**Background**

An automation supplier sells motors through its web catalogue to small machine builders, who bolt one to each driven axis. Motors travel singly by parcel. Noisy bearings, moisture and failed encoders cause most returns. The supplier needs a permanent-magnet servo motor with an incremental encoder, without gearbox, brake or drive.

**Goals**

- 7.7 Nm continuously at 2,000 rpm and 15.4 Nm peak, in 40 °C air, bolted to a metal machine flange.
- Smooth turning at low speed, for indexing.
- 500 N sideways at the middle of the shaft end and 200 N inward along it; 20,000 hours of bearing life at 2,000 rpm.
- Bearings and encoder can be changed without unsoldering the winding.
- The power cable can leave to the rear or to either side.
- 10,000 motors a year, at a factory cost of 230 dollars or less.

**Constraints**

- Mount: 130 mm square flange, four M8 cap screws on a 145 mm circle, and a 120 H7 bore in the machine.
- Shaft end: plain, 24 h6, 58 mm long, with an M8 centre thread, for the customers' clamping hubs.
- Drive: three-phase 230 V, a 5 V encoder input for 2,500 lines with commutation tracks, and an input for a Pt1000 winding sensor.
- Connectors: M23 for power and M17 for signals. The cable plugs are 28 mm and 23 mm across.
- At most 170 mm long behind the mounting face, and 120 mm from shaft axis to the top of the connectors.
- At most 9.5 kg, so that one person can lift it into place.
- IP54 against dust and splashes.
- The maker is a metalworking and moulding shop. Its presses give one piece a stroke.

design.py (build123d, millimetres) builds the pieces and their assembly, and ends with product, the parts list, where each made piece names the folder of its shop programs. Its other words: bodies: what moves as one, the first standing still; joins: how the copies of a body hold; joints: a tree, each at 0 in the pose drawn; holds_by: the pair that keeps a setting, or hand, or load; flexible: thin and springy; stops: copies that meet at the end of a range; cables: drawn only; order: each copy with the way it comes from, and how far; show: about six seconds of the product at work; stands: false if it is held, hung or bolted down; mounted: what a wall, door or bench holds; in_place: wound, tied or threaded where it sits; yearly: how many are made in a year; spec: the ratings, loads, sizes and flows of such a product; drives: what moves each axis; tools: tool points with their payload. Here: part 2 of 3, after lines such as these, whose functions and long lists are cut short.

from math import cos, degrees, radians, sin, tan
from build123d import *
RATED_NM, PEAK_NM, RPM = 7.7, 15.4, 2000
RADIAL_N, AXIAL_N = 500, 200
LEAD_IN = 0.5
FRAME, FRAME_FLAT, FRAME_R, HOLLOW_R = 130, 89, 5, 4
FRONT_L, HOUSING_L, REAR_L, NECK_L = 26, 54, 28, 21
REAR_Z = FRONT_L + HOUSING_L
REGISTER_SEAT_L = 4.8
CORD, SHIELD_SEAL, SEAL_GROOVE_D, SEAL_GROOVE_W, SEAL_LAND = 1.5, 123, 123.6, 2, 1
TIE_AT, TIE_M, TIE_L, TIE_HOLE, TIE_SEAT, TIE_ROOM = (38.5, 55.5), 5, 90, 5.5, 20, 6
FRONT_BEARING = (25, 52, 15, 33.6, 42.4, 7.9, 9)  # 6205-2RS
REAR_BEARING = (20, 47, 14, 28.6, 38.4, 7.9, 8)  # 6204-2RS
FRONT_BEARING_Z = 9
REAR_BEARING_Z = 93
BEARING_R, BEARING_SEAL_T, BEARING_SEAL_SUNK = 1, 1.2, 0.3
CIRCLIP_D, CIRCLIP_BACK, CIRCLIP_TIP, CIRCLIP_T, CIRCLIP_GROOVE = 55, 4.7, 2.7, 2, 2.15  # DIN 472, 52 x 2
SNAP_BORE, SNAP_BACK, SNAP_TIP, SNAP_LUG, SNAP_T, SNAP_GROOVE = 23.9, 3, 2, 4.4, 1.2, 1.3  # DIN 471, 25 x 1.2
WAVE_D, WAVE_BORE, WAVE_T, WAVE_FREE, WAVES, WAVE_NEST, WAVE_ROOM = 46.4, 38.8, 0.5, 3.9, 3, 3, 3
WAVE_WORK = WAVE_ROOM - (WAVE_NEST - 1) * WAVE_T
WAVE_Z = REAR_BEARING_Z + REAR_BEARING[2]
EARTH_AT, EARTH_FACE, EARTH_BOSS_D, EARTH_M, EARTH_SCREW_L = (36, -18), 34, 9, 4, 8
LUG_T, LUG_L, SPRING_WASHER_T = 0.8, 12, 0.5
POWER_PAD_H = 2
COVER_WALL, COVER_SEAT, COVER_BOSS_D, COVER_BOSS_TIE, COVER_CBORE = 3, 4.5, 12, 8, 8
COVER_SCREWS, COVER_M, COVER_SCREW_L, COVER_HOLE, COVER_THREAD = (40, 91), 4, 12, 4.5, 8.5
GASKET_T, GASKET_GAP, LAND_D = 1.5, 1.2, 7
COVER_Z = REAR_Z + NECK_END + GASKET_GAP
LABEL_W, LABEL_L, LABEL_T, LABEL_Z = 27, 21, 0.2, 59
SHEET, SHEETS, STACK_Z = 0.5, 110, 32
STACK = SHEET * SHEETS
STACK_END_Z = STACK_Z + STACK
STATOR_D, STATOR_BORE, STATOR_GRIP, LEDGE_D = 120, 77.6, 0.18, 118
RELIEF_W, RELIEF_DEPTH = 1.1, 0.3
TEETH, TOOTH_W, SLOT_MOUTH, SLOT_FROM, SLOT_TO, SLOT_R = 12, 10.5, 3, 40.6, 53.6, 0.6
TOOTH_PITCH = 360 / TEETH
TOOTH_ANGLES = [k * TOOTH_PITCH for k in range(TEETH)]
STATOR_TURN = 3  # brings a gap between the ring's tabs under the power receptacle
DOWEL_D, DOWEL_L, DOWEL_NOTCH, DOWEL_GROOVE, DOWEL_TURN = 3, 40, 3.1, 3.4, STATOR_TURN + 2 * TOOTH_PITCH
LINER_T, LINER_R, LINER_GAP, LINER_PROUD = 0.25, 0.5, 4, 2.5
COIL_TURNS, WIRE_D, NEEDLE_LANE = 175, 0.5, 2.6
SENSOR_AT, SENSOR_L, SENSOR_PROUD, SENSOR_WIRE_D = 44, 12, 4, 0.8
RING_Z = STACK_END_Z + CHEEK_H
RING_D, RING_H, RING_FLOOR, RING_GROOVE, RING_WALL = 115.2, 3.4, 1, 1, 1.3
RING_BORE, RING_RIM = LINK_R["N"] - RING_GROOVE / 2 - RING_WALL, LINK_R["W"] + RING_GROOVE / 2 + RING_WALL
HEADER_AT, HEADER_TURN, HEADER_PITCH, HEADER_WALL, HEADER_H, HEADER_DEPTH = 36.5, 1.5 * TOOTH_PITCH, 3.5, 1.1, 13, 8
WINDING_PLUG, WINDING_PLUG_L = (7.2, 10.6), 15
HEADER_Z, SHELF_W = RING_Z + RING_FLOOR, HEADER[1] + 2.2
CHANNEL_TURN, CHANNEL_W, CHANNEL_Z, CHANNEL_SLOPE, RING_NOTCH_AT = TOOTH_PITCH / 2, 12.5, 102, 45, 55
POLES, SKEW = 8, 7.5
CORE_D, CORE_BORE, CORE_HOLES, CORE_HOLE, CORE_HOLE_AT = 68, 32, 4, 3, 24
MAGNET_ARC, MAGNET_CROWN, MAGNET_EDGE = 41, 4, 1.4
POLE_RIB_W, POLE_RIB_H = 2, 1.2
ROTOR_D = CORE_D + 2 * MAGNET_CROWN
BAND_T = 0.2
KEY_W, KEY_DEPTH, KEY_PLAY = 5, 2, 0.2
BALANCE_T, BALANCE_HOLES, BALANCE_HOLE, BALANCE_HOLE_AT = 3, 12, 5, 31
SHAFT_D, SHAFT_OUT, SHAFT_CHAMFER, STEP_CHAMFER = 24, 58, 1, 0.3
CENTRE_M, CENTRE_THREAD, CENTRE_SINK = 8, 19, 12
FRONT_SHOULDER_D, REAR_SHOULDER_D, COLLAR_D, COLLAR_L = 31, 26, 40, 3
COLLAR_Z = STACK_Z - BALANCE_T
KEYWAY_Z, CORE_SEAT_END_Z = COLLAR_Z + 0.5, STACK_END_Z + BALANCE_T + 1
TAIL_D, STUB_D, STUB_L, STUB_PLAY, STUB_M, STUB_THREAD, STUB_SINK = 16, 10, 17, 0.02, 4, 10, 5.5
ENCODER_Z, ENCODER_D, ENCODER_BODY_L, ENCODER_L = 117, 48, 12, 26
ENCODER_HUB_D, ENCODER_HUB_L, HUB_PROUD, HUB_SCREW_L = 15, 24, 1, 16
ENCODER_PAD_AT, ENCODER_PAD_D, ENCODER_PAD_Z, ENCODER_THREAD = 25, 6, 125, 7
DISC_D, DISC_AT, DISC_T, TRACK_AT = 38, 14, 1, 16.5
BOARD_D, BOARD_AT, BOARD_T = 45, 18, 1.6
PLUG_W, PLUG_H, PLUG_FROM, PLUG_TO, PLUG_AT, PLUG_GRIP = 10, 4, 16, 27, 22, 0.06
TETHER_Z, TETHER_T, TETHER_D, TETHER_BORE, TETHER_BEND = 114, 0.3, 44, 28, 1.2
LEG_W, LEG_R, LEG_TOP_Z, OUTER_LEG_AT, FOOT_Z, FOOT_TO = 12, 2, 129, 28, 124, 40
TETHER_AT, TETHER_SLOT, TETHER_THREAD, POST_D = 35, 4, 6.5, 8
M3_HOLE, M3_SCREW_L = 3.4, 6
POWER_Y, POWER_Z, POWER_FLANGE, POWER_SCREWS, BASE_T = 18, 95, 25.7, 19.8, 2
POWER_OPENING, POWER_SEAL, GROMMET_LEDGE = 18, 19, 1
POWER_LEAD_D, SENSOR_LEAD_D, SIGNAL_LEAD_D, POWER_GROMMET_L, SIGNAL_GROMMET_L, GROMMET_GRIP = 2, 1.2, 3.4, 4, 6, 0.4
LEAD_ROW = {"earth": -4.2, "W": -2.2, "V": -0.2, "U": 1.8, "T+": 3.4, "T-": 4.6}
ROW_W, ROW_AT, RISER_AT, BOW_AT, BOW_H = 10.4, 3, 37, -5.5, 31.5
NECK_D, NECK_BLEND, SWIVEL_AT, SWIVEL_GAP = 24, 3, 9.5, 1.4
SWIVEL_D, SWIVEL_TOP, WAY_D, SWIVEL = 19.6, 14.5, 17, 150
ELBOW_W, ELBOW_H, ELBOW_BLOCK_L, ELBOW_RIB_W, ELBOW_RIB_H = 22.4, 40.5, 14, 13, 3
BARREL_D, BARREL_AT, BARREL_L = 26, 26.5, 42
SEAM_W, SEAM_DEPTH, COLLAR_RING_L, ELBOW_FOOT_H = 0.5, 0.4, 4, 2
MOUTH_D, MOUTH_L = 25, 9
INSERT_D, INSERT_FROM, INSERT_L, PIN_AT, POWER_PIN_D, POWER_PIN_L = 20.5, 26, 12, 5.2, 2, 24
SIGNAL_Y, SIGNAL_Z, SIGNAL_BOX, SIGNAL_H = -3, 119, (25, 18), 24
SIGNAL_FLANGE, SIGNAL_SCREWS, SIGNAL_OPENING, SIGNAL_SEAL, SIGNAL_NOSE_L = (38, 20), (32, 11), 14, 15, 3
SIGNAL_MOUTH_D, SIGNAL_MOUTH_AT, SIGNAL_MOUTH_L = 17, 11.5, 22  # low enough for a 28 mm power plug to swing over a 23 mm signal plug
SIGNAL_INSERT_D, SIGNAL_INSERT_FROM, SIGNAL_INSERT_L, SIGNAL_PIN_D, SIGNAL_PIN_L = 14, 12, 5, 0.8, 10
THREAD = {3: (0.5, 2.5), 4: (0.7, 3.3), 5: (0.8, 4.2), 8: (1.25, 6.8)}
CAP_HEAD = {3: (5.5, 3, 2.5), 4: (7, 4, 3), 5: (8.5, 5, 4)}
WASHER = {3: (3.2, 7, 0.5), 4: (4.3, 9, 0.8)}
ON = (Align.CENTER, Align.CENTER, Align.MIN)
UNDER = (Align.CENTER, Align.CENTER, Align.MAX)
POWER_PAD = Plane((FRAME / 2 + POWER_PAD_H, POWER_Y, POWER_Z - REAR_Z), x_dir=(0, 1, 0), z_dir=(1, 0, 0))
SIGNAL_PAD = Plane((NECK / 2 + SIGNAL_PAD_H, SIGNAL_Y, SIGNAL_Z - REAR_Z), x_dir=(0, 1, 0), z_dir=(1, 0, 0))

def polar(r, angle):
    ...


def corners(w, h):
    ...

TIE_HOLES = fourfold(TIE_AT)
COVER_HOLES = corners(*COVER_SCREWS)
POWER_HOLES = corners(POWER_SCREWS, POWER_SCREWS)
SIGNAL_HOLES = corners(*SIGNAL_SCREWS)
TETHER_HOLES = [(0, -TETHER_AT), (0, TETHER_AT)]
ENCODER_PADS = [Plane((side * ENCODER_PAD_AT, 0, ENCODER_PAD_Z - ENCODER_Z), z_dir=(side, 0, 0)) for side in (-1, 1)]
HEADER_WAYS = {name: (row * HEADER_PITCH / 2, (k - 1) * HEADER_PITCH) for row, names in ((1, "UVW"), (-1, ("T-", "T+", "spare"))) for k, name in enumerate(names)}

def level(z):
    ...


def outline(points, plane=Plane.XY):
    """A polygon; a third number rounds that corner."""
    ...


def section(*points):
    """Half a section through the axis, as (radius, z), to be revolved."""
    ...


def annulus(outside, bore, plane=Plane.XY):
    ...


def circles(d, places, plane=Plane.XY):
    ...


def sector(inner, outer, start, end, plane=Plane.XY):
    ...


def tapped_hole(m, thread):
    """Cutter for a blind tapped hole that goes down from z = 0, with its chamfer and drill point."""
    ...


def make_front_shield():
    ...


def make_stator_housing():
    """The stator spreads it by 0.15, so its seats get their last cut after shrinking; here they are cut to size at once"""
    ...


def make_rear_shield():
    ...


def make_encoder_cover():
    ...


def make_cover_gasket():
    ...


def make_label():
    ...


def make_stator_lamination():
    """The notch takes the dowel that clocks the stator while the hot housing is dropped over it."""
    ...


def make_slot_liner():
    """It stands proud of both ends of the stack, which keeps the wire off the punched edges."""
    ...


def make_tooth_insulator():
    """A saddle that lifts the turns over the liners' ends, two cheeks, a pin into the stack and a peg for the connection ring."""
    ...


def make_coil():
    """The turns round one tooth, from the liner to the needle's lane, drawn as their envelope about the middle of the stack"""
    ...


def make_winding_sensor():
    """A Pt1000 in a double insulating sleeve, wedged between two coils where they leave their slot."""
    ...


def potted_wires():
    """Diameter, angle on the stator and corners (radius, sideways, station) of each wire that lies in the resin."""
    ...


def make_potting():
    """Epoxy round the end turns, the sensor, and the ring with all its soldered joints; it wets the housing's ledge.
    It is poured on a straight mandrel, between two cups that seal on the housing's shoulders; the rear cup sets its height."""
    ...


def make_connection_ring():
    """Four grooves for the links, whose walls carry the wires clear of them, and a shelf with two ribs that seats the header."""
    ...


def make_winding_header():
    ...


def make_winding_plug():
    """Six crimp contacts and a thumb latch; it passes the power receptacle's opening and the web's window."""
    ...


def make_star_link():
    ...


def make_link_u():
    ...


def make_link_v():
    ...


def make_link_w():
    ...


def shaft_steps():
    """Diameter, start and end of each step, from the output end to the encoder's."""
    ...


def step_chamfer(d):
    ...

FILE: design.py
def make_shaft():
    points = []
    for d, start, end in shaft_steps():
        r, c = d / 2, step_chamfer(d)
        points += [(r - c, start), (r, start + c)] if end <= COLLAR_Z else [(r, start)]
        points += [(r, end - c), (r - c, end)] if end >= COLLAR_Z else [(r, end)]
    tail = ENCODER_Z + STUB_L
    with BuildPart() as part:
        revolve(section((0, -SHAFT_OUT), *points, (0, tail)), Axis.Z)
        extrude(annulus(FRONT_SHOULDER_D, SNAP_BORE, level(FRONT_BEARING_Z)), -SNAP_GROOVE, mode=Mode.SUBTRACT)
        # A tapped 60 degree centre hole in each end
        for place, m, thread, sink in ((Pos(0, 0, -SHAFT_OUT) * Rot(180, 0, 0), CENTRE_M, CENTRE_THREAD, CENTRE_SINK), (Pos(0, 0, tail), STUB_M, STUB_THREAD, STUB_SINK)):
            with Locations(place):
                add(tapped_hole(m, thread), mode=Mode.SUBTRACT)
                Cone(0, sink / 2, sink / 2 / tan(radians(30)), align=UNDER, mode=Mode.SUBTRACT)
        # Keyway that clocks and drives the rotor packs, open to the rear
        start, end = KEYWAY_Z, CORE_SEAT_END_Z + KEY_W
        with BuildSketch(Plane.YZ.offset(CORE_BORE / 2 - KEY_DEPTH)):
            with Locations((0, (start + end) / 2)):
                SlotOverall(end - start, KEY_W, rotation=90)
        extrude(amount=KEY_DEPTH + 1, mode=Mode.SUBTRACT)
    return part.part


def make_rotor_lamination():
    """The poles lie half the skew off the key, so a pack that is turned over is skewed against the other"""
    with BuildPart() as part:
        with BuildSketch():
            add(annulus(CORE_D, CORE_BORE))
            with PolarLocations(CORE_D / 2, POLES, SKEW / 2 + 180 / POLES):
                RectangleRounded(2 * POLE_RIB_H, POLE_RIB_W, 0.3)
            with Locations((CORE_BORE / 2, 0)):
                RectangleRounded(2 * (KEY_DEPTH - 0.2), KEY_W - KEY_PLAY, 0.4)
            with PolarLocations(CORE_HOLE_AT, CORE_HOLES):
                Circle(CORE_HOLE / 2, mode=Mode.SUBTRACT)
        extrude(amount=SHEET)
    return part.part


def make_magnet():
    """A crowned arc segment"""
    r, half = CORE_D / 2, MAGNET_ARC / 2
    with BuildPart() as part:
        with BuildSketch():
            with BuildLine():
                CenterArc((0, 0), r, -half, MAGNET_ARC)
                Line(polar(r, half), polar(r + MAGNET_EDGE, half))
                ThreePointArc(polar(r + MAGNET_EDGE, half), (r + MAGNET_CROWN, 0), polar(r + MAGNET_EDGE, -half))
                Line(polar(r + MAGNET_EDGE, -half), polar(r, -half))
            make_face()
        extrude(amount=STACK / 2, dir=(0, 0, 1))
    return part.part


def make_balance_ring():
    """Ends the packs and the magnet rows; its holes take the balancing putty"""
    with BuildPart() as part:
        extrude(annulus(ROTOR_D, CORE_BORE), BALANCE_T)
        chamfer(part.edges().filter_by(GeomType.CIRCLE).group_by(SortBy.RADIUS)[0].sort_by(Axis.Z)[0], LEAD_IN)
        with PolarLocations(BALANCE_HOLE_AT, BALANCE_HOLES):
            Hole(BALANCE_HOLE / 2)
    return part.part


def make_rotor_band():
    with BuildPart() as part:
        extrude(annulus(ROTOR_D + 2 * BAND_T, ROTOR_D), STACK + 2 * BALANCE_T)
    return part.part


# Bearings and what keeps them

def bearing_ring(sizes, outer):
    bore, outside, width, inner_land, outer_land, ball, _ = sizes
    with BuildPart() as part:
        extrude(annulus(outside, outer_land) if outer else annulus(inner_land, bore), width)
        fillet(part.edges().filter_by(GeomType.CIRCLE).group_by(SortBy.RADIUS)[-1 if outer else 0], BEARING_R)
        with Locations((0, 0, width / 2)):
            Torus((bore + outside) / 4, ball / 2 + 0.03, mode=Mode.SUBTRACT)
    return part.part


def bearing_balls(sizes):
    bore, outside, width, _, _, ball, count = sizes
    pitch = (bore + outside) / 2
    with BuildPart() as part:
        extrude(annulus(pitch + 2.4, pitch - 2.4, level(width / 2)), 0.6, both=True)
        with Locations((0, 0, width / 2)):
            with PolarLocations(pitch / 2, count, 180 / count):
                Sphere(ball / 2)
    return part.part


def bearing_seal(sizes):
    with BuildPart() as part:
        extrude(annulus(sizes[4], sizes[3] + 0.06), BEARING_SEAL_T)
    return part.part


def make_front_inner_ring():
    return bearing_ring(FRONT_BEARING, False)


def make_front_outer_ring():
    return bearing_ring(FRONT_BEARING, True)


def make_front_balls():
    return bearing_balls(FRONT_BEARING)


def make_front_bearing_seal():
    return bearing_seal(FRONT_BEARING)


def make_rear_inner_ring():
    return bearing_ring(REAR_BEARING, False)


def make_rear_outer_ring():
    return bearing_ring(REAR_BEARING, True)


def make_rear_balls():
    return bearing_balls(REAR_BEARING)


def make_rear_bearing_seal():
    return bearing_seal(REAR_BEARING)


def make_circlip():
    """Widest at its back, it narrows toward its eyes."""
    bore, shift = CIRCLIP_D - CIRCLIP_BACK - CIRCLIP_TIP, (CIRCLIP_BACK - CIRCLIP_TIP) / 2
    eyes = [polar(CIRCLIP_D / 2 - 3.5, angle) for angle in (-16, 16)]
    with BuildPart() as part:
        with BuildSketch():
            add(sector(bore / 4, CIRCLIP_D / 2, 14, 346))
            add(circles(bore, [(shift, 0)]), mode=Mode.SUBTRACT)
            add(circles(5.4, eyes))
            add(circles(2.5, eyes), mode=Mode.SUBTRACT)
        extrude(amount=CIRCLIP_T, dir=(0, 0, 1))
    return part.part


def make_snap_ring():
    """It reaches past the rounded corner of the bearing's bore, onto the inner ring's face."""
    outside, shift = SNAP_BORE + SNAP_BACK + SNAP_TIP, (SNAP_BACK - SNAP_TIP) / 2
    eyes = [polar((SNAP_BORE + SNAP_LUG) / 2, angle) for angle in (-14, 14)]
    with BuildPart() as part:
        with BuildSketch():
            add(circles(outside, [(-shift, 0)]))
            add(sector(SNAP_BORE / 2, outside, 12, 348), mode=Mode.INTERSECT)
            add(circles(SNAP_LUG - 0.1, eyes))
            add(circles(2, eyes), mode=Mode.SUBTRACT)
        extrude(amount=SNAP_T, dir=(0, 0, 1))
    return part.part


def make_wave_spring():
    """One washer of the nest, drawn at its free height about its middle plane; the nest preloads both bearings"""
    rise, steps = (WAVE_FREE - WAVE_T) / 2, 12
    strip = corners((WAVE_D - WAVE_BORE) / 2, WAVE_T)
    with BuildPart() as part:
        for wave in range(WAVES):
            loft([outline([((WAVE_D + WAVE_BORE) / 4 + x, z + rise * sin(radians(360 * k / steps))) for x, z in strip],
                          Plane.XZ.rotated((0, 0, (wave + k / steps) * 360 / WAVES))) for k in range(steps + 1)])
    return part.part


# Encoder

def tether_ring(reach):
    """The tether's flat ring and its four arms, which reach so far along X and Y."""
    with BuildSketch() as sketch:
        Circle(TETHER_D / 2)
        Rectangle(2 * reach[0], LEG_W)
        Rectangle(LEG_W, 2 * reach[1])
        fillet(sketch.edges().filter_by(GeomType.CIRCLE).vertices(), 1)
        Circle(TETHER_BORE / 2, mode=Mode.SUBTRACT)
    return sketch.sketch


def make_encoder_tether():
    """A stator coupling. Two legs on the encoder give along X, two on the shield along Y, and the ring along the shaft; edgewise all are stiff against turning.
    The slots in its feet set the commutation."""
    t, r, top, foot = TETHER_T, TETHER_BEND, LEG_TOP_Z - TETHER_Z, FOOT_Z - TETHER_Z
    a, b = ENCODER_PAD_AT, OUTER_LEG_AT
    with BuildPart() as legs:
        extrude(outline([(a - r - 0.2, 0), (a + t, 0, r + t), (a + t, top), (a, top), (a, t, r), (a - r - 0.2, t)], Plane.XZ), LEG_W / 2, both=True)
        fillet(legs.edges().filter_by(Axis.X).group_by(Axis.Z)[-1], LEG_R)
        extrude(outline([(b - r - 0.2, 0), (b + t, 0, r + t), (b + t, foot, r), (FOOT_TO, foot), (FOOT_TO, foot + t), (b, foot + t, r + t), (b, t, r), (b - r - 0.2, t)], Plane.YZ),
                LEG_W / 2, both=True)
        fillet(legs.edges().filter_by(Axis.Z).group_by(Axis.Y)[-1], LEG_R)
        extrude(circles(M3_HOLE, [(0, ENCODER_PAD_Z - TETHER_Z)], Plane.YZ.offset(a)), t, mode=Mode.SUBTRACT)
        with BuildSketch(level(foot)):
            with Locations((0, TETHER_AT)):
                SlotCenterToCenter(TETHER_SLOT, M3_HOLE)
        extrude(amount=t, mode=Mode.SUBTRACT)
    with BuildPart() as part:
        extrude(tether_ring((a - r, b - r)), t)
        with PolarLocations(0, 2):
            add(legs.part)
    return part.part


def make_encoder_body():
    """Its face stands back from the hub's, which alone meets the shaft's shoulder."""
    with BuildPart() as part:
        extrude(annulus(ENCODER_D, ENCODER_HUB_D + 0.1, level(HUB_PROUD)), ENCODER_BODY_L - HUB_PROUD)
        with Locations(*ENCODER_PADS):
            Cylinder(ENCODER_PAD_D / 2, 2, align=UNDER)
            Cylinder(1.5, ENCODER_THREAD, align=UNDER, mode=Mode.SUBTRACT)
        # Posts for the board, and the emitter under the disc's tracks; the unit's own bearings are left out
        with Locations((0, 0, ENCODER_BODY_L)):
            with PolarLocations((DISC_D + BOARD_D) / 4 + 0.3, 3, 60):
                Cylinder(1.4, BOARD_AT - ENCODER_BODY_L, align=ON)
        with Locations((TRACK_AT, 0, ENCODER_BODY_L)):
            Cylinder(2.4, DISC_AT - ENCODER_BODY_L - 0.7, align=ON)
    return part.part


def make_encoder_hub():
    with BuildPart() as part:
        extrude(annulus(ENCODER_HUB_D, COVER_HOLE), ENCODER_HUB_L)
        extrude(annulus(ENCODER_HUB_D + 7, STUB_D, level(DISC_AT)), -1.3)
        Cylinder(STUB_D / 2, STUB_L + 1, align=ON, mode=Mode.SUBTRACT)
        Cone(STUB_D / 2 + LEAD_IN, STUB_D / 2, LEAD_IN, align=ON, mode=Mode.SUBTRACT)
    return part.part


def make_encoder_disc():
    with BuildPart() as part:
        extrude(annulus(DISC_D, ENCODER_HUB_D), DISC_T)
    return part.part


def plug_outline(x, grip=0):
    """The keyed section of the encoder's plug, which passes the signal receptacle's opening."""
    w, h = (PLUG_W + grip) / 2, (PLUG_H + grip) / 2
    return outline([(-w, -h), (w, -h), (w, h - 1), (w - 1, h), (1 - w, h), (-w, h - 1)], Plane.YZ.offset(x))


def make_encoder_board():
    with BuildPart() as part:
        extrude(annulus(BOARD_D, ENCODER_HUB_D + 2), BOARD_T)
        # Mask and receivers over the disc; comparator and two line drivers; the socket
        with Locations((TRACK_AT, 0, 0)):
            Box(6, 8, BOARD_AT - DISC_AT - DISC_T - 0.15, align=UNDER)
        with Locations((0, 0, BOARD_T)):
            with PolarLocations(15, 3, -80, 240):
                Box(4.4, 10, 1.6, align=ON)
        with Locations((-PLUG_FROM - 1.5, 0, BOARD_T)):
            Box(6, PLUG_W + 1.6, 2 * (PLUG_AT - BOARD_AT - BOARD_T), align=ON)
        extrude(Pos(0, 0, PLUG_AT - BOARD_AT) * plug_outline(-PLUG_TO), PLUG_TO - PLUG_FROM, mode=Mode.SUBTRACT)
    return part.part


def make_encoder_cap():
    height = ENCODER_L - ENCODER_BODY_L
    with BuildPart() as part:
        extrude(annulus(ENCODER_D, ENCODER_HUB_D - 3), height)
        fillet(part.edges().group_by(Axis.Z)[-1].sort_by(SortBy.RADIUS)[-1], 1)
        Cylinder(ENCODER_D / 2 - 1.2, height - 1.2, align=ON, mode=Mode.SUBTRACT)
        with Locations((-ENCODER_D / 2, 0, PLUG_AT - ENCODER_BODY_L)):
            Box(8, PLUG_W + 1, PLUG_H + 1, mode=Mode.SUBTRACT)
    return part.part


def make_encoder_plug():
    with BuildPart() as part:
        extrude(plug_outline(0, PLUG_GRIP), PLUG_TO - PLUG_FROM)
    return part.part


# Receptacles: drawn standing on their pads, the mouth toward +Y

def along_barrel(y, height):
    return Plane((0, y, height), x_dir=(1, 0, 0), z_dir=(0, 1, 0))


def seal_groove(bore):
    """Section of a face groove for an O-ring of that bore."""
    a = (bore + CORD - SEAL_GROOVE_W) / 2
    return section((a, 0), (a + SEAL_GROOVE_W, 0), (a + SEAL_GROOVE_W, 0.8 * CORD), (a, 0.8 * CORD))


def grommet(opening, length, way, nose=0):
    """A rubber plug that comes threaded on the harness. Shut in between ledge and receptacle, it grips the leads so that the terminals take no twist"""
    with BuildPart() as part:
        Cone((opening + GROMMET_GRIP) / 2, (opening + GROMMET_GRIP / 2) / 2, length, align=ON)
        chamfer(part.edges().group_by(Axis.Z)[-1], LEAD_IN)
        if nose:
            with Locations((0, 0, length)):
                Cone(opening / 2 - GROMMET_LEDGE, opening / 2 - GROMMET_LEDGE - LEAD_IN, nose, align=ON)
        extrude(way, length + nose, mode=Mode.SUBTRACT)
    return part.part


def make_power_grommet():
    with BuildSketch() as slot:
        with Locations((0, ROW_AT)):
            SlotOverall(ROW_W, POWER_LEAD_D)
    return grommet(POWER_OPENING, POWER_GROMMET_L, slot.sketch)


def make_signal_grommet():
    return grommet(SIGNAL_OPENING, SIGNAL_GROMMET_L, circles(SIGNAL_LEAD_D, [(0, 0)]), SIGNAL_NOSE_L)


def make_power_base():
    screws, r = corners(POWER_SCREWS, POWER_SCREWS), NECK_D / 2
    with BuildPart() as part:
        with BuildSketch() as flange:
            RectangleRounded(POWER_FLANGE, POWER_FLANGE, 2.9)
        extrude(amount=BASE_T)
        # The neck sweeps out into the flange, and is cut off at its edges
        revolve(section((0, BASE_T), (r + NECK_BLEND, BASE_T), (r, BASE_T + 1, NECK_BLEND), (r, SWIVEL_AT), (SWIVEL_D / 2, SWIVEL_AT), (SWIVEL_D / 2, SWIVEL_TOP), (0, SWIVEL_TOP)),
                Axis.Z)
        extrude(flange.sketch, SWIVEL_TOP, mode=Mode.INTERSECT)
        # A scalloped buttress behind each screw head
        with Locations((0, 0, BASE_T)):
            with PolarLocations(r - 0.5, 4, 45):
                Box(2.4, 8, SWIVEL_AT - BASE_T, align=ON)
        extrude(circles(CAP_HEAD[3][0] + 0.5, screws, level(BASE_T)), SWIVEL_AT, mode=Mode.SUBTRACT)
        extrude(circles(M3_HOLE, screws), BASE_T, mode=Mode.SUBTRACT)
        Hole(WAY_D / 2)
        revolve(seal_groove(POWER_SEAL), Axis.Z, mode=Mode.SUBTRACT)
        # Stop of the swivel
        half = (180 - SWIVEL) / 2
        extrude(sector(WAY_D / 2, SWIVEL_D / 2, 90 - half, 90 + half, level(SWIVEL_TOP)), 2, dir=(0, 0, 1))
    return part.part


def make_swivel_seal():
    with BuildPart() as part:
        extrude(annulus(NECK_D - 1.6, SWIVEL_D), SWIVEL_GAP + 0.3)
    return part.part


def make_power_elbow():
    foot, top, r = SWIVEL_AT + SWIVEL_GAP, ELBOW_H - 1.2, BARREL_D / 2
    with BuildPart() as part:
        # Block, and upright with a collar at its foot
        with BuildSketch(along_barrel(0, BARREL_AT)) as block:
            Rectangle(ELBOW_W, 2 * (top - BARREL_AT))
            chamfer(block.vertices(), 1.5)
        extrude(amount=ELBOW_BLOCK_L)
        revolve(section((0, foot), (NECK_D / 2, foot), (NECK_D / 2, foot + ELBOW_FOOT_H / 2), (ELBOW_W / 2 - 0.1, foot + ELBOW_FOOT_H), (ELBOW_W / 2 - 0.1, top, 0.8), (0, top)), Axis.Z)
        # Barrel, with four grip flutes and a bead along each side
        with BuildSketch(along_barrel(0, BARREL_AT)):
            Circle(r)
            RectangleRounded(BARREL_D + 0.8, 2.4, 0.4)
        extrude(amount=BARREL_L)
        with BuildSketch(along_barrel(ELBOW_BLOCK_L + 4, BARREL_AT)):
            with PolarLocations(r + 3, 4, 45):
                Circle(4)
        extrude(amount=BARREL_L - ELBOW_BLOCK_L - COLLAR_RING_L - 5, mode=Mode.SUBTRACT)
        # Spine up the front and along the top, and a keel under the barrel
        w, nose = ELBOW_RIB_W / 2, -ELBOW_W / 2 - ELBOW_RIB_H
        with BuildSketch(level(foot)):
            Circle(-nose)
            Rectangle(ELBOW_RIB_W, BARREL_D, align=(Align.CENTER, Align.MAX), mode=Mode.INTERSECT)
        extrude(amount=ELBOW_H - foot)
        extrude(outline([(0, BARREL_AT), (BARREL_L - 1, BARREL_AT), (BARREL_L - 1, top - 1.5), (BARREL_L - 3, ELBOW_H), (0, ELBOW_H)], Plane.YZ), w, both=True)
        extrude(outline([(0, BARREL_AT), (BARREL_L - 1, BARREL_AT), (BARREL_L - 4, BARREL_AT - r - 0.3), (0, BARREL_AT - r - 0.3)], Plane.YZ), w, both=True)
        # Seams round the barrel, where it leaves the block and before its end ring
        for y in (ELBOW_BLOCK_L, BARREL_L - COLLAR_RING_L):
            with BuildSketch(along_barrel(y, BARREL_AT)):
                Circle(BARREL_D)
                Circle(r - SEAM_DEPTH, mode=Mode.SUBTRACT)
                Rectangle(ELBOW_RIB_W - 2 * SEAM_DEPTH, 2 * (ELBOW_H - BARREL_AT - SEAM_DEPTH), mode=Mode.SUBTRACT)
            extrude(amount=SEAM_W, mode=Mode.SUBTRACT)
        # Way for the leads, seats of the swivel and the insert, and the stop
        Cylinder(WAY_D / 2, BARREL_AT + WAY_D / 2 + 1, align=ON, mode=Mode.SUBTRACT)
        extrude(circles(WAY_D - 1, [(0, 0)], along_barrel(0, BARREL_AT)), BARREL_L, mode=Mode.SUBTRACT)
        extrude(circles(INSERT_D, [(0, 0)], along_barrel(INSERT_FROM, BARREL_AT)), BARREL_L, mode=Mode.SUBTRACT)
        Cylinder(SWIVEL_D / 2 + 0.05, SWIVEL_TOP + 2.2, align=ON, mode=Mode.SUBTRACT)
        half = (180 - SWIVEL) / 2
        extrude(sector(WAY_D / 2, SWIVEL_D / 2 + 0.5, 270 - half, 270 + half, level(SWIVEL_TOP + 0.2)), 2, dir=(0, 0, 1))
    return part.part


def make_power_mouth():
    """The bright coupling ring that the cable's plug locks on."""
    with BuildPart() as part:
        extrude(annulus(MOUTH_D, INSERT_D), MOUTH_L)
        chamfer(part.edges().group_by(Axis.Z)[-1], LEAD_IN)
        for z in (2, 4, 6):
            revolve(section((MOUTH_D / 2 + 0.1, z - 0.4), (MOUTH_D / 2 + 0.1, z + 0.4), (MOUTH_D / 2 - 0.4, z)), Axis.Z, mode=Mode.SUBTRACT)
        with Locations((0, -INSERT_D / 2, 0)):
            Box(2, 2, MOUTH_L - 1, align=ON)  # key
    return part.part


POWER_PINS = {name: polar(PIN_AT, 60 * k) for k, name in enumerate(("T-", "T+", "W", "earth", "V", "U"))}
SIGNAL_PINS = [(0, 0), *(polar(2.5, 90 * k) for k in range(4)), *(polar(5, 36 * k) for k in range(10))]


def insert(d, length, pin_d, pins):
    with BuildPart() as part:
        Cylinder(d / 2, length, align=ON)
        extrude(circles(pin_d, pins), length, mode=Mode.SUBTRACT)
    return part.part


def pin(d, length):
    with BuildPart() as part:
        Cylinder(d / 2, length, align=ON)
        chamfer(part.edges().group_by(Axis.Z)[-1], d / 4)
    return part.part


def make_power_insert():
    return insert(INSERT_D, INSERT_L, POWER_PIN_D, POWER_PINS.values())


def make_power_pin():
    return pin(POWER_PIN_D, POWER_PIN_L)


def make_signal_shell():
    with BuildPart() as part:
        with BuildSketch():
            RectangleRounded(*SIGNAL_BOX, 3)
        extrude(amount=SIGNAL_H)
        fillet(part.edges().group_by(Axis.Z)[-1], 2)
        with BuildSketch():
            RectangleRounded(*SIGNAL_FLANGE, 3)
        extrude(amount=BASE_T)
        extrude(circles(SIGNAL_MOUTH_D, [(0, 0)], along_barrel(0, SIGNAL_MOUTH_AT)), SIGNAL_MOUTH_L)
        chamfer(part.edges().group_by(Axis.Y)[-1], LEAD_IN)
        extrude(circles(SIGNAL_INSERT_D, [(0, 0)], along_barrel(-SIGNAL_OPENING / 2, SIGNAL_MOUTH_AT)), 2 * SIGNAL_MOUTH_L, mode=Mode.SUBTRACT)
        Cylinder(SIGNAL_OPENING / 2 - GROMMET_LEDGE, SIGNAL_MOUTH_AT, align=ON, mode=Mode.SUBTRACT)
        extrude(circles(M3_HOLE, corners(*SIGNAL_SCREWS)), BASE_T, mode=Mode.SUBTRACT)
        revolve(seal_groove(SIGNAL_SEAL), Axis.Z, mode=Mode.SUBTRACT)
        with Locations((0, SIGNAL_MOUTH_L - 2.5, SIGNAL_MOUTH_AT + SIGNAL_INSERT_D / 2)):
            Box(1.6, 4, 1.6)  # key
    return part.part


def make_signal_insert():
    return insert(SIGNAL_INSERT_D, SIGNAL_INSERT_L, SIGNAL_PIN_D, SIGNAL_PINS)


def make_signal_pin():
    return pin(SIGNAL_PIN_D, SIGNAL_PIN_L)


# Standard parts

def make_earth_lug():
    with BuildPart() as part:
        with BuildSketch():
            Circle(4)
            Rectangle(LUG_L - 4, 3, align=(Align.MIN, Align.CENTER))
            Circle(WASHER[EARTH_M][0] / 2, mode=Mode.SUBTRACT)
        extrude(amount=LUG_T)
        extrude(circles(3.4, [(0, 2 * LUG_T)], Plane.YZ.offset(LUG_L)), -6)
    return part.part


def make_screw(m, length):
    """ISO 4762"""
    head, height, key = CAP_HEAD[m]
    with BuildPart() as part:
        Cylinder(head / 2, height, align=ON)
        Cylinder(m / 2, length, align=UNDER)
        chamfer(part.edges().group_by(Axis.Z)[-1], 0.08 * m)
        chamfer(part.edges().group_by(Axis.Z)[0], 0.12 * m)
        with BuildSketch(level(height)):
            RegularPolygon(key / 2, 6, major_radius=False)
        extrude(amount=-0.55 * height, mode=Mode.SUBTRACT)
    return part.part


def make_washer(m):
    """ISO 7089"""
    bore, outside, thickness = WASHER[m]
    with BuildPart() as part:
        extrude(annulus(outside, bore), thickness)
    return part.part


def make_spring_washer():
    """DIN 137, pressed flat"""
    bore, outside, _ = WASHER[EARTH_M]
    with BuildPart() as part:
        extrude(annulus(outside, bore), SPRING_WASHER_T)
    return part.part


def make_stator_dowel():
    """ISO 2338"""
    with BuildPart() as part:
        Cylinder(DOWEL_D / 2, DOWEL_L, align=ON)
        chamfer(part.edges().filter_by(GeomType.CIRCLE), 0.3)
    return part.part


def make_o_ring(bore):
    with BuildPart() as part:
        Torus((bore + CORD) / 2, CORD / 2)
    return part.part


# Places

MOTOR = Plane((0, 0, FRAME / 2), x_dir=(0, 0, 1), z_dir=(0, 1, 0)).location
OVER = Rot(180, 0, 0)


def at(z, x=0, y=0, turn=0):
    return MOTOR * Rot(0, 0, turn) * Pos(x, y, z)


def on_stator(z, r=0, turn=0):
    return at(z, r, turn=STATOR_TURN + turn)


POWER = at(REAR_Z) * POWER_PAD.location
SIGNAL = at(REAR_Z) * SIGNAL_PAD.location
LUG_Z = REAR_Z + EARTH_FACE
WINDING_PLUG_Z = HEADER_Z + HEADER_H - HEADER_DEPTH
POWER_PIN_FROM, SIGNAL_PIN_FROM = INSERT_FROM - 3, SIGNAL_INSERT_FROM - 1


def seal_places(z, bearing):
    return [at(z + BEARING_SEAL_SUNK), at(z + bearing[2] - BEARING_SEAL_SUNK - BEARING_SEAL_T)]

if __name__ == "__main__":
    stator_lamination, rotor_lamination, magnet, balance_ring = make_stator_lamination(), make_rotor_lamination(), make_magnet(), make_balance_ring()
    slot_liner, tooth_insulator, coil = make_slot_liner(), make_tooth_insulator(), make_coil()
    front_seal, rear_seal, shield_seal = make_front_bearing_seal(), make_rear_bearing_seal(), make_o_ring(SEAL_GROOVE_D)
    power_pin, signal_pin, washer_m3, wave_spring = make_power_pin(), make_signal_pin(), make_washer(3), make_wave_spring()
    tie_bolt, cover_screw, screw_m3 = make_screw(TIE_M, TIE_L), make_screw(COVER_M, COVER_SCREW_L), make_screw(3, M3_SCREW_L)
    rotor_places = [at(STACK_Z + k * SHEET) if k < SHEETS / 2 else at(STACK_Z + (k + 1) * SHEET) * OVER for k in range(SHEETS)]
    magnet_places = [at(STACK_Z + row * STACK / 2, turn=k * 360 / POLES + SKEW / 2 - row * SKEW) for row in (0, 1) for k in range(POLES)]
    insulator_places = [on_stator(STACK_Z, turn=a) * OVER for a in TOOTH_ANGLES] + [on_stator(STACK_END_Z, turn=a) for a in TOOTH_ANGLES]
    flange_places = [pad * Pos(x, y, BASE_T) for pad, holes in ((POWER, POWER_HOLES), (SIGNAL, SIGNAL_HOLES)) for x, y in holes]
    tether_places = [at(ENCODER_Z) * pad.offset(TETHER_T).location for pad in ENCODER_PADS] + [at(FOOT_Z + TETHER_T + WASHER[3][2], *p) for p in TETHER_HOLES]
    assembly = Compound(children=[
        at(0) * make_front_shield(),  # Front shield-1
        at(FRONT_L) * make_stator_housing(),  # Stator housing-1
        at(REAR_Z) * make_rear_shield(),  # Rear shield-1
        at(COVER_Z) * make_encoder_cover(),  # Encoder cover-1
        at(COVER_Z - (GASKET_GAP + GASKET_T) / 2) * make_cover_gasket(),  # Cover gasket-1
        Pos(0, LABEL_Z, FRAME) * make_label(),  # Label-1
        *[at(z) * shield_seal for z in (FRONT_L + SEAL_LAND + SEAL_GROOVE_W / 2, REAR_Z - SEAL_LAND - SEAL_GROOVE_W / 2)],  # Shield O-ring
        *[at(REAR_Z + TIE_SEAT, *p) * tie_bolt for p in TIE_HOLES],  # Tie bolt
        *[at(COVER_Z + COVER_SEAT, *p) * cover_screw for p in COVER_HOLES],  # Cover screw
        *[at(STACK_Z + k * SHEET, turn=DOWEL_TURN) * stator_lamination for k in range(SHEETS)],  # Stator lamination
        at(FRONT_L + (HOUSING_L - DOWEL_L) / 2, STATOR_D / 2, turn=DOWEL_TURN) * make_stator_dowel(),  # Stator dowel-1
        *[on_stator(STACK_Z - LINER_PROUD, turn=a + TOOTH_PITCH / 2) * slot_liner for a in TOOTH_ANGLES],  # Slot liner
        *[place * tooth_insulator for place in insulator_places],  # Tooth insulator
        *[on_stator(STACK_Z + STACK / 2, turn=a) * coil for a in TOOTH_ANGLES],  # Coil
        on_stator(STACK_END_Z + SENSOR_PROUD, SENSOR_AT, HEADER_TURN) * make_winding_sensor(),  # Winding sensor-1
        on_stator(0) * make_potting(),  # Potting-1
        on_stator(RING_Z) * make_connection_ring(),  # Connection ring-1
        on_stator(RING_Z + RING_FLOOR) * make_star_link(),  # Star link-1
        on_stator(RING_Z + RING_FLOOR) * make_link_u(),  # Link U-1
        on_stator(RING_Z + RING_FLOOR) * make_link_v(),  # Link V-1
        on_stator(RING_Z + RING_FLOOR) * make_link_w(),  # Link W-1
        on_stator(HEADER_Z, HEADER_AT, HEADER_TURN) * make_winding_header(),  # Winding header-1
        on_stator(WINDING_PLUG_Z, HEADER_AT, HEADER_TURN) * make_winding_plug(),  # Winding plug-1
        at(0) * make_shaft(),  # Shaft-1
        *[place * rotor_lamination for place in rotor_places],  # Rotor lamination
        *[place * magnet for place in magnet_places],  # Magnet
        *[at(z) * balance_ring for z in (COLLAR_Z, STACK_END_Z)],  # Balance ring
        at(COLLAR_Z) * make_rotor_band(),  # Rotor band-1
        at(FRONT_BEARING_Z) * make_front_inner_ring(),  # Front inner ring-1
        at(FRONT_BEARING_Z) * make_front_outer_ring(),  # Front outer ring-1
        at(FRONT_BEARING_Z) * make_front_balls(),  # Front balls-1
        *[place * front_seal for place in seal_places(FRONT_BEARING_Z, FRONT_BEARING)],  # Front bearing seal
        at(REAR_BEARING_Z) * make_rear_inner_ring(),  # Rear inner ring-1
        at(REAR_BEARING_Z) * make_rear_outer_ring(),  # Rear outer ring-1
        at(REAR_BEARING_Z) * make_rear_balls(),  # Rear balls-1
        *[place * rear_seal for place in seal_places(REAR_BEARING_Z, REAR_BEARING)],  # Rear bearing seal
        at(FRONT_BEARING_Z - CIRCLIP_T, turn=95) * make_circlip(),  # Circlip-1
        at(FRONT_BEARING_Z - SNAP_T, turn=245) * make_snap_ring(),  # Snap ring-1
        *[at(WAVE_Z + WAVE_WORK / 2 + k * WAVE_T) * wave_spring for k in range(WAVE_NEST)],  # Wave spring
        at(TETHER_Z) * make_encoder_tether(),  # Encoder tether-1
        *[place * screw_m3 for place in tether_places],  # Tether screw
        *[at(FOOT_Z + TETHER_T, *p) * washer_m3 for p in TETHER_HOLES],  # Tether washer
        at(ENCODER_Z) * make_encoder_body(),  # Encoder body-1
        at(ENCODER_Z) * make_encoder_hub(),  # Encoder hub-1
        at(ENCODER_Z + DISC_AT) * make_encoder_disc(),  # Encoder disc-1
        at(ENCODER_Z + BOARD_AT) * make_encoder_board(),  # Encoder board-1
        at(ENCODER_Z + ENCODER_BODY_L) * make_encoder_cap(),  # Encoder cap-1
        at(ENCODER_Z + PLUG_AT, -PLUG_TO) * make_encoder_plug(),  # Encoder plug-1
        at(ENCODER_Z + ENCODER_HUB_L) * make_washer(STUB_M),  # Hub washer-1
        at(ENCODER_Z + ENCODER_HUB_L + WASHER[STUB_M][2]) * make_screw(STUB_M, HUB_SCREW_L),  # Hub screw-1
        at(LUG_Z, *EARTH_AT) * Rot(0, 0, 90) * make_earth_lug(),  # Earth lug-1
        at(LUG_Z + LUG_T, *EARTH_AT) * make_washer(EARTH_M),  # Earth washer-1
        at(LUG_Z + LUG_T + WASHER[EARTH_M][2], *EARTH_AT) * make_spring_washer(),  # Spring washer-1
        at(LUG_Z + LUG_T + WASHER[EARTH_M][2] + SPRING_WASHER_T, *EARTH_AT) * make_screw(EARTH_M, EARTH_SCREW_L),  # Earth screw-1
        POWER * Rot(0, 180, 0) * make_power_grommet(),  # Power grommet-1
        POWER * Pos(0, 0, 0.4 * CORD) * make_o_ring(POWER_SEAL),  # Power O-ring-1
        POWER * make_power_base(),  # Power base-1
        POWER * Pos(0, 0, SWIVEL_AT - 0.15) * make_swivel_seal(),  # Swivel seal-1
        POWER * make_power_elbow(),  # Power elbow-1
        POWER * along_barrel(BARREL_L, BARREL_AT).location * make_power_mouth(),  # Power mouth-1
        POWER * along_barrel(INSERT_FROM, BARREL_AT).location * make_power_insert(),  # Power insert-1
        *[POWER * along_barrel(POWER_PIN_FROM, BARREL_AT).location * Pos(*p) * power_pin for p in POWER_PINS.values()],  # Power pin
        SIGNAL * OVER * make_signal_grommet(),  # Signal grommet-1
        SIGNAL * Pos(0, 0, 0.4 * CORD) * make_o_ring(SIGNAL_SEAL),  # Signal O-ring-1
        SIGNAL * make_signal_shell(),  # Signal shell-1
        SIGNAL * along_barrel(SIGNAL_INSERT_FROM, SIGNAL_MOUTH_AT).location * make_signal_insert(),  # Signal insert-1
        *[SIGNAL * along_barrel(SIGNAL_PIN_FROM, SIGNAL_MOUTH_AT).location * Pos(*p) * signal_pin for p in SIGNAL_PINS],  # Signal pin
        *[place * screw_m3 for place in flange_places],  # Receptacle screw
    ])


# Wiring

UP, DOWN, REARWARD, FORWARD = [0, 0, 1], [0, 0, -1], [0, 1, 0], [0, -1, 0]


def via(place, point, heading, body="frame"):
    """A point of a cable and its heading there, both given in the coordinates of that place."""
    spot = (place * Pos(*point)).position
    way = ((place * Pos(*heading)).position - place.position).normalized()
    return [body, [round(v, 2) for v in spot], [round(v, 3) for v in way]]


def laid(d, finish, bends):
    """A wire that runs straight from corner to corner, and takes each at a radius of three diameters. bends: place, point and body of each."""
    spots = [(place * Pos(*point)).position for place, point, _ in bends]
    ways = [(b - a).normalized() for a, b in zip(spots, spots[1:])]
    stops = [(spots[0], ways[0], bends[0][2])]
    for spot, before, after, (*_, body) in zip(spots[1:], ways, ways[1:], bends[1:]):
        back = 3 * d * tan(radians(before.get_angle(after) / 2))
        stops += [(spot - before * back, before, body), (spot + after * back, after, body)]
    stops.append((spots[-1], ways[-1], bends[-1][2]))
    stops = [stop for stop, following in zip(stops, stops[1:]) if (following[0] - stop[0]).length > 0.5] + stops[-1:]
    return {"d": d, "finish": finish, "through": [via(Location(), spot, way, body) for spot, way, body in stops]}


def potted_wire(d, angle, points):
    return laid(d, "white plastic" if d == SENSOR_WIRE_D else "copper", [(on_stator(0, turn=angle), point, "frame") for point in points])


def power_lead(name, colour, d, arch=0):
    """From the winding's plug, over an arch that high, or from the earth lug; through the window, along the resin's channel and up through the grommet.
    In the elbow it bows forward and over the top on its way to its pin, which gives the swivel its slack."""
    u, channel, z = LEAD_ROW[name], on_stator(0, turn=CHANNEL_TURN), CHANNEL_Z + POWER_LEAD_D / 2 + 0.2
    if name == "earth":
        top = LUG_Z + 2 * LUG_T
        start = [(at(top), (EARTH_AT[0], EARTH_AT[1] + LUG_L, 0))]
    else:
        plug, top = on_stator(0, HEADER_AT, HEADER_TURN), WINDING_PLUG_Z + WINDING_PLUG_L + arch
        start = [(plug, (*HEADER_WAYS[name], top - arch)), (plug, (*HEADER_WAYS[name], top))]
    dive, across, low = RING_RIM + 1.5, *POWER_PINS[name]
    fixed = [*start, (channel, (RISER_AT, u, top)), (channel, (RISER_AT, u, z)), (channel, (dive, u, z)),
             (POWER, (u, ROW_AT, -POWER_GROMMET_L - 4)), (POWER, (u, ROW_AT, 3))]
    turning = [(u, BOW_AT, SWIVEL_AT + 3), (u, BOW_AT, BOW_H), (u, 6, BOW_H), (across, POWER_PIN_FROM - 5, BARREL_AT - low), (across, POWER_PIN_FROM, BARREL_AT - low)]
    return laid(d, f"{colour} plastic", [*((*bend, "frame") for bend in fixed), *((POWER, point, "elbow") for point in turning)])


def signal_lead():
    """From the encoder's plug, half way round the encoder and over the tether's foot as a service loop, to the signal receptacle."""
    loop = at(ENCODER_Z + 15)
    return {"d": SIGNAL_LEAD_D, "finish": "grey plastic", "through": [
        via(at(ENCODER_Z), (-PLUG_TO, 0, PLUG_AT), (-1, 0, 0)),
        via(loop, (-39, -12, 4), (0, -0.95, -0.3)),
        via(loop, (-24, -29, 0), (0.9, -0.45, 0)),
        via(loop, (0, -34, 0), (1, 0, 0)),
        via(loop, (22, -25, 0), (0.7, 0.7, 0)),
        via(loop, (32, -11, -5), (0.45, 0.65, -0.6)),
        via(SIGNAL, (0, 0, -SIGNAL_GROMMET_L - SIGNAL_NOSE_L), (0, 0, 1)),
        via(SIGNAL, (0, 0, SIGNAL_MOUTH_AT - SIGNAL_PIN_FROM), (0, 0, 1)),
        via(SIGNAL, (0, SIGNAL_PIN_FROM, SIGNAL_MOUTH_AT), (0, 1, 0))]}


def copies(name, last, first=1):
    return [f"{name}-{k}" for k in range(first, last + 1)]


def put(names, way, travel):
    return {"put": [names] if isinstance(names, str) else names, "from": way, "travel": travel}


def stacked(sheets):
    return [{"put": sheets[:1]}, *[put(sheet, REARWARD, 5) for sheet in sheets[1:]]]


PAINT = "#3c484d paint"
FRONT_6205 = "deep-groove ball bearing 6205-2RS, 25 x 52 x 15"
REAR_6204 = "deep-groove ball bearing 6204-2RS, 20 x 47 x 14"
ENCODER = "hollow-shaft optical encoder 48 mm, 2500 lines with UVW tracks, 5 V 1 W, to 100 C"
POWER_SOCKET = "M23 angled swivel power connector, 5 pins and earth, 630 V 28 A"
WINDING_SOCKET = "keyed latching crimp connector, 2 x 3 ways at 3.5 mm pitch, 400 V 14 A"
SIGNAL_SOCKET = "M17 angled signal connector, 15 pins"
STATOR_SHEETS, ROTOR_SHEETS = copies("Stator lamination", SHEETS), copies("Rotor lamination", SHEETS)
FRONT_PACK, REAR_PACK = ROTOR_SHEETS[:SHEETS // 2], ROTOR_SHEETS[SHEETS // 2:]
GRIPPED_SHEETS = STATOR_SHEETS[int(RELIEF_W / SHEET):int((REAR_Z - REGISTER_SEAT_L - STACK_Z) / SHEET)]
LOCKED = "with locking patch"
LINKS = ["Star link-1", "Link U-1", "Link V-1", "Link W-1"]
ELBOW = ["Power elbow-1", "Power mouth-1", "Power insert-1", *copies("Power pin", len(POWER_PINS))]

product = {
    "name": "Servo motor, 130 mm frame, 7.7 Nm",
    "yearly": 10000,
    "pieces": {
        "Front shield": {"folder": "front_shield", "material": "aluminium A380", "finish": "aluminium"},  # bare on its face, but painted on its sides
        "Stator housing": {"folder": "stator_housing", "material": "aluminium 6063-T6", "finish": PAINT},
        "Rear shield": {"folder": "rear_shield", "material": "aluminium A380", "finish": PAINT},
        "Encoder cover": {"folder": "encoder_cover", "material": "aluminium A380", "finish": PAINT},
        "Cover gasket": {"folder": "cover_gasket", "material": "rubber NBR", "finish": "black rubber"},
        "Power grommet": {"folder": "power_grommet", "material": "rubber FKM", "finish": "black rubber"},
        "Signal grommet": {"folder": "signal_grommet", "material": "rubber FKM", "finish": "black rubber"},
        "Label": {"folder": "label", "material": "PET", "finish": "#d5dcdc plastic"},
        "Stator lamination": {"folder": "stator_lamination", "material": "electrical steel M400-50A", "finish": "steel"},
        "Slot liner": {"folder": "slot_liner", "material": "PET", "finish": "#efe8d2 plastic"},
        "Tooth insulator": {"folder": "tooth_insulator", "material": "PA6-GF30 V0", "finish": "#e0d2ac plastic"},
        "Connection ring": {"folder": "connection_ring", "material": "PA6-GF30 V0", "finish": "black plastic"},
        "Star link": {"folder": "star_link", "material": "copper", "finish": "copper"},
        "Link U": {"folder": "link_u", "material": "copper", "finish": "copper"},
        "Link V": {"folder": "link_v", "material": "copper", "finish": "copper"},
        "Link W": {"folder": "link_w", "material": "copper", "finish": "copper"},
        "Shaft": {"folder": "shaft", "material": "steel C45", "finish": "steel"},
        "Rotor lamination": {"folder": "rotor_lamination", "material": "electrical steel M400-50A", "finish": "steel"},
        "Balance ring": {"folder": "balance_ring", "material": "stainless steel 304", "finish": "stainless steel"},
        "Encoder tether": {"folder": "encoder_tether", "material": "stainless spring steel 301", "finish": "stainless steel"},
        "Coil": {"bought": f"enamelled copper winding wire {WIRE_D} mm, {COIL_TURNS} turns", "material": "copper", "finish": "copper", "grams": 52},
        "Winding sensor": {"bought": "Pt1000 temperature sensor for motor windings, sleeved 2.6 x 12, reinforced insulation, to 200 C", "finish": "white plastic", "grams": 0.3},
        "Winding header": {"bought": f"{WINDING_SOCKET}, header", "material": "PA6-GF30 V0", "finish": "black plastic", "grams": 2},
        "Winding plug": {"bought": f"{WINDING_SOCKET}, plug", "material": "PA6", "finish": "white plastic", "grams": 2},
        "Potting": {"bought": "thermally conductive epoxy potting resin, class F", "finish": "#6b4a32 plastic", "grams": 212},
        "Magnet": {"bought": "crowned NdFeB N42SH arc magnet 25 x 27.5 x 4, nickel plated", "finish": "nickel", "grams": 16.5},
        "Rotor band": {"bought": "resin-impregnated glass-fibre banding tape 0.2 mm", "finish": "#d9d3a6 plastic", "grams": 5},
        "Front inner ring": {"bought": FRONT_6205, "finish": "steel", "grams": 39},
        "Front outer ring": {"bought": FRONT_6205, "finish": "steel", "grams": 66},
        "Front balls": {"bought": FRONT_6205, "finish": "steel", "grams": 21},
        "Front bearing seal": {"bought": FRONT_6205, "finish": "#0b5aa6 plastic", "grams": 1},
        "Rear inner ring": {"bought": REAR_6204, "finish": "steel", "grams": 31},
        "Rear outer ring": {"bought": REAR_6204, "finish": "steel", "grams": 55},
        "Rear balls": {"bought": REAR_6204, "finish": "steel", "grams": 18},
        "Rear bearing seal": {"bought": REAR_6204, "finish": "#0b5aa6 plastic", "grams": 1},
        "Circlip": {"bought": "internal circlip DIN 472 52 x 2", "material": "spring steel", "finish": "blackened steel", "flexible": True, "grams": 10},
        "Snap ring": {"bought": "external circlip DIN 471 25 x 1.2", "material": "spring steel", "finish": "steel", "flexible": True, "grams": 2},
        "Wave spring": {"bought": f"wave spring washer for a 47 mm bearing, 82 N at {WAVE_WORK:g} mm", "material": "spring steel", "finish": "blackened steel", "flexible": True, "grams": 2},
        "Shield O-ring": {"bought": f"ORING {SHIELD_SEAL}x{CORD}", "material": "rubber FKM"},  # drawn stretched onto its groove
        "Power O-ring": {"bought": f"ORING {POWER_SEAL}x{CORD}", "material": "rubber FKM"},
        "Signal O-ring": {"bought": f"ORING {SIGNAL_SEAL}x{CORD}", "material": "rubber FKM"},
        "Encoder body": {"bought": ENCODER, "finish": "aluminium", "grams": 60,
                         "threads": [{"male": False, "d": 3, "pitch": THREAD[3][0], "from": list(pad.origin), "to": list(pad.offset(-ENCODER_THREAD).origin)} for pad in ENCODER_PADS]},
        "Encoder hub": {"bought": ENCODER, "finish": "stainless steel", "grams": 23},
        "Encoder disc": {"bought": ENCODER, "finish": "chrome", "grams": 3},
        "Encoder board": {"bought": ENCODER, "finish": "#1c6b3a plastic", "grams": 7},
        "Encoder cap": {"bought": ENCODER, "finish": "black plastic", "grams": 6},
        "Encoder plug": {"bought": "keyed crimp plug, 2 x 8 ways at 1 mm pitch", "finish": "white plastic", "grams": 1},
        "Power base": {"bought": POWER_SOCKET, "material": "zinc", "finish": PAINT, "grams": 24},
        "Swivel seal": {"bought": POWER_SOCKET, "material": "rubber FKM", "finish": "black rubber", "grams": 0.3},
        "Power elbow": {"bought": POWER_SOCKET, "material": "zinc", "finish": PAINT, "grams": 95},
        "Power mouth": {"bought": POWER_SOCKET, "finish": "steel", "grams": 11},
        "Power insert": {"bought": POWER_SOCKET, "material": "PBT-GF30 V0", "finish": "black plastic", "grams": 6},
        "Power pin": {"bought": POWER_SOCKET, "finish": "brass", "grams": 0.6},
        "Signal shell": {"bought": SIGNAL_SOCKET, "material": "zinc", "finish": PAINT, "grams": 60},
        "Signal insert": {"bought": SIGNAL_SOCKET, "material": "PBT-GF30 V0", "finish": "black plastic", "grams": 1},
        "Signal pin": {"bought": SIGNAL_SOCKET, "finish": "brass", "grams": 0.05},
        "Earth lug": {"bought": "ring terminal DIN 46234 4-1", "material": "copper", "finish": "tin", "grams": 1},
        "Stator dowel": {"bought": f"ISO2338 {DOWEL_D}x{DOWEL_L}"},
        "Tie bolt": {"bought": f"ISO4762 M{TIE_M}x{TIE_L} {LOCKED}", "finish": "blackened steel"},
        "Cover screw": {"bought": f"ISO4762 M{COVER_M}x{COVER_SCREW_L} {LOCKED}", "finish": "blackened steel"},
        "Receptacle screw": {"bought": f"ISO4762 M3x{M3_SCREW_L} {LOCKED}", "finish": "blackened steel"},
        "Tether screw": {"bought": f"ISO4762 M3x{M3_SCREW_L} {LOCKED}"},
        "Tether washer": {"bought": "ISO7089 M3"},
        "Hub screw": {"bought": f"ISO4762 M{STUB_M}x{HUB_SCREW_L} {LOCKED}"},
        "Hub washer": {"bought": "ISO7089 M4"},
        "Earth screw": {"bought": f"ISO4762 M{EARTH_M}x{EARTH_SCREW_L}"},
        "Spring washer": {"bought": "DIN137 M4"},
        "Earth washer": {"bought": "ISO7089 M4"},
    },
    "bodies": {
        "frame": ["Front shield-1"],
        "rotor": ["Shaft-1", *ROTOR_SHEETS, *copies("Magnet", 2 * POLES), *copies("Balance ring", 2), "Rotor band-1", "Front inner ring-1", "Rear inner ring-1",
                  "Front balls-1", "Rear balls-1", "Snap ring-1", "Encoder hub-1", "Encoder disc-1", "Hub washer-1", "Hub screw-1"],
        "elbow": ELBOW,
    },
    "joins": [
        *[[a, b, "glue"] for pack in (STATOR_SHEETS, FRONT_PACK, REAR_PACK) for a, b in zip(pack, pack[1:])],
        *[[sheet, "Stator housing-1", "press"] for sheet in GRIPPED_SHEETS],  # shrunk on at 180 C
        ["Stator dowel-1", "Stator housing-1", "glue"],
        *[[pack[0], "Shaft-1", "press"] for pack in (FRONT_PACK, REAR_PACK)],
        # The resin bonds the winding, its insulation, the sensor, and the connection ring with its links and header
        *[["Potting-1", held, "glue"] for held in (STATOR_SHEETS[0], "Stator housing-1", "Winding sensor-1", "Connection ring-1", "Winding header-1")],
        *[[liner, STATOR_SHEETS[0], "glue"] for liner in copies("Slot liner", TEETH)],
        *[[f"Tooth insulator-{k + 1}", STATOR_SHEETS[0 if k < TEETH else -1], "glue"] for k in range(2 * TEETH)],
        *[[f"Tooth insulator-{k + 1}", f"Coil-{k % TEETH + 1}", "glue"] for k in range(2 * TEETH)],
        *[[insulator, "Connection ring-1", "glue"] for insulator in copies("Tooth insulator", 2 * TEETH, TEETH + 1)],
        *[[strip, "Connection ring-1", "glue"] for strip in LINKS],
        *[[f"Magnet-{k + 1}", ROTOR_SHEETS[0 if k < POLES else -1], "glue"] for k in range(2 * POLES)],
        *[[ring, "Shaft-1", "press"] for ring in (*copies("Balance ring", 2), "Front inner ring-1", "Rear inner ring-1")],
        ["Balance ring-1", FRONT_PACK[0], "glue"],
        ["Balance ring-2", REAR_PACK[-1], "glue"],
        *[["Rotor band-1", ring, "glue"] for ring in copies("Balance ring", 2)],
        ["Encoder plug-1", "Encoder board-1", "press"],  # a friction lock that fingers undo
        ["Winding plug-1", "Winding header-1", "snap"],
        ["Power grommet-1", "Rear shield-1", "press"],
        ["Signal grommet-1", "Rear shield-1", "press"],
        ["Label-1", "Stator housing-1", "glue"],
    ],
    "joints": [
        {"name": "shaft", "type": "hinge", "on": "frame", "moves": "rotor", "at": [0, FRONT_BEARING_Z + FRONT_BEARING[2] / 2, FRAME / 2], "axis": REARWARD},
        {"name": "swivel", "type": "hinge", "on": "frame", "moves": "elbow", "at": [POWER_Y, POWER_Z, FRAME + POWER_PAD_H + SWIVEL_AT], "axis": UP,
         "range": [-SWIVEL, SWIVEL], "holds_by": ["Swivel seal-1", "Power elbow-1"]},
    ],
    "stops": [{"joint": "swivel", "at": end, "between": ["Power elbow-1", "Power base-1"]} for end in (-SWIVEL, SWIVEL)],
    # With the magnets at 100 C, 0.84 mWb through each coil's 175 turns gives 1.2 Nm/A, and 146 V between lines at 2,000 rpm.
    # The rated torque holds on a machine's flange, which takes most of the 150 W of losses; on a poorer mount the winding sensor trips the drive at 130 C.
    "drives": [{"joint": "shaft", "by": ["Coil-1", "Magnet-1"], "rated": RATED_NM, "peak": PEAK_NM, "speed": RPM * 6, "brake": False}],
    "tools": [{"on": "Shaft-1", "at": [0, -SHAFT_OUT / 2, FRAME / 2], "payload_kg": RADIAL_N / 10}],
    # Rail 1: three-phase 230 V from the separate drive, 6.4 A rated and 13 A peak, on 2 mm pins (28 A) and 1 mm2 ETFE leads.
    #   Red, blue and black leads end in the winding's plug (14 A). Three 1.2 mm2 wires join its header to links U, V and W (1.4 mm2);
    #   each link feeds four coils, whose other ends meet on the star link.
    #   The green-yellow lead bonds the earth pin to its own screw in the rear shield.
    # Rail 2: 5 V, 0.2 A from the drive's encoder input. The grey 15-core lead carries it, the shield, and A, B, Z, U, V, W as RS-422 pairs.
    # Rail 3: 1 mA from the drive's motor temperature input, on the power receptacle's last two pins and two white leads, through the same plug to the Pt1000.
    # There is no brake or fan. Fuse, overload trip, contactor and the stop button's safe torque-off are in the drive's cabinet.
    "cables": [
        power_lead("U", "red", POWER_LEAD_D, 8),
        power_lead("V", "blue", POWER_LEAD_D, 10.5),
        power_lead("W", "black", POWER_LEAD_D, 13),
        power_lead("earth", "green", POWER_LEAD_D),  # green and yellow
        power_lead("T+", "white", SENSOR_LEAD_D, 5),
        power_lead("T-", "white", SENSOR_LEAD_D, 3.6),
        signal_lead(),  # its cores fan out to all fifteen pins
        *[potted_wire(*wire) for wire in potted_wires()],
    ],
    "order": [
        {"group": "stator", "steps": [
            *stacked(STATOR_SHEETS),
            put(copies("Slot liner", TEETH), REARWARD, 65),
            put(copies("Tooth insulator", TEETH), FORWARD, 15),
            put(copies("Tooth insulator", 2 * TEETH, TEETH + 1), REARWARD, 15),
            {"put": copies("Coil", TEETH), "in_place": "wound"},
            put("Winding sensor-1", REARWARD, 25),
            put("Connection ring-1", REARWARD, 15),
            put(LINKS, REARWARD, 15),
            put("Winding header-1", REARWARD, 15),
            put("Stator dowel-1", [sin(radians(DOWEL_TURN)), 0, cos(radians(DOWEL_TURN))], 10),
            put("Stator housing-1", FORWARD, 70),
            {"put": ["Potting-1"], "in_place": "poured"}]},
        {"group": "front pack", "steps": stacked(FRONT_PACK)},
        {"group": "rear pack", "steps": stacked(REAR_PACK)},
        {"group": "rotor", "steps": [
            {"put": ["Shaft-1"]},
            put("Balance ring-1", REARWARD, 110),
            put("@front pack", REARWARD, 110),
            put("@rear pack", REARWARD, 85),
            *[put(f"Magnet-{k + 1}", [sin(a), 0, cos(a)], 15) for k in range(2 * POLES) for a in [radians(k * 360 / POLES + (SKEW if k < POLES else -SKEW) / 2)]],
            put("Balance ring-2", REARWARD, 55),
            {"put": ["Rotor band-1"], "in_place": "wound"},
            put(["Rear inner ring-1", "Rear outer ring-1", "Rear balls-1", *copies("Rear bearing seal", 2)], REARWARD, 50)]},
        # Both receptacles come as finished harnesses, and go on while the shield lies open on both sides:
        # each plug goes in through its opening, and the winding's plug and the earth lug on through the window
        {"group": "rear end", "steps": [
            {"put": ["Rear shield-1"]},
            put(["Power grommet-1", "Signal grommet-1"], UP, 25),
            put(["Power O-ring-1", "Signal O-ring-1"], UP, 20),
            put(["Signal shell-1", "Signal insert-1", *copies("Signal pin", len(SIGNAL_PINS))], UP, 45),
            # The power receptacle goes on whole, and its elbow is swivelled aside to reach the rear screws
            put(["Power base-1", "Swivel seal-1"], UP, 20),
            put(copies("Receptacle screw", 8), UP, 70),
            put(ELBOW, UP, 20),
            put("Earth lug-1", REARWARD, 25),
            put("Earth washer-1", REARWARD, 25),
            put("Spring washer-1", REARWARD, 25),
            put("Earth screw-1", REARWARD, 30),
            *[put(washer, FORWARD, 40) for washer in copies("Wave spring", WAVE_NEST)[::-1]],
            put("Shield O-ring-2", FORWARD, 10)]},
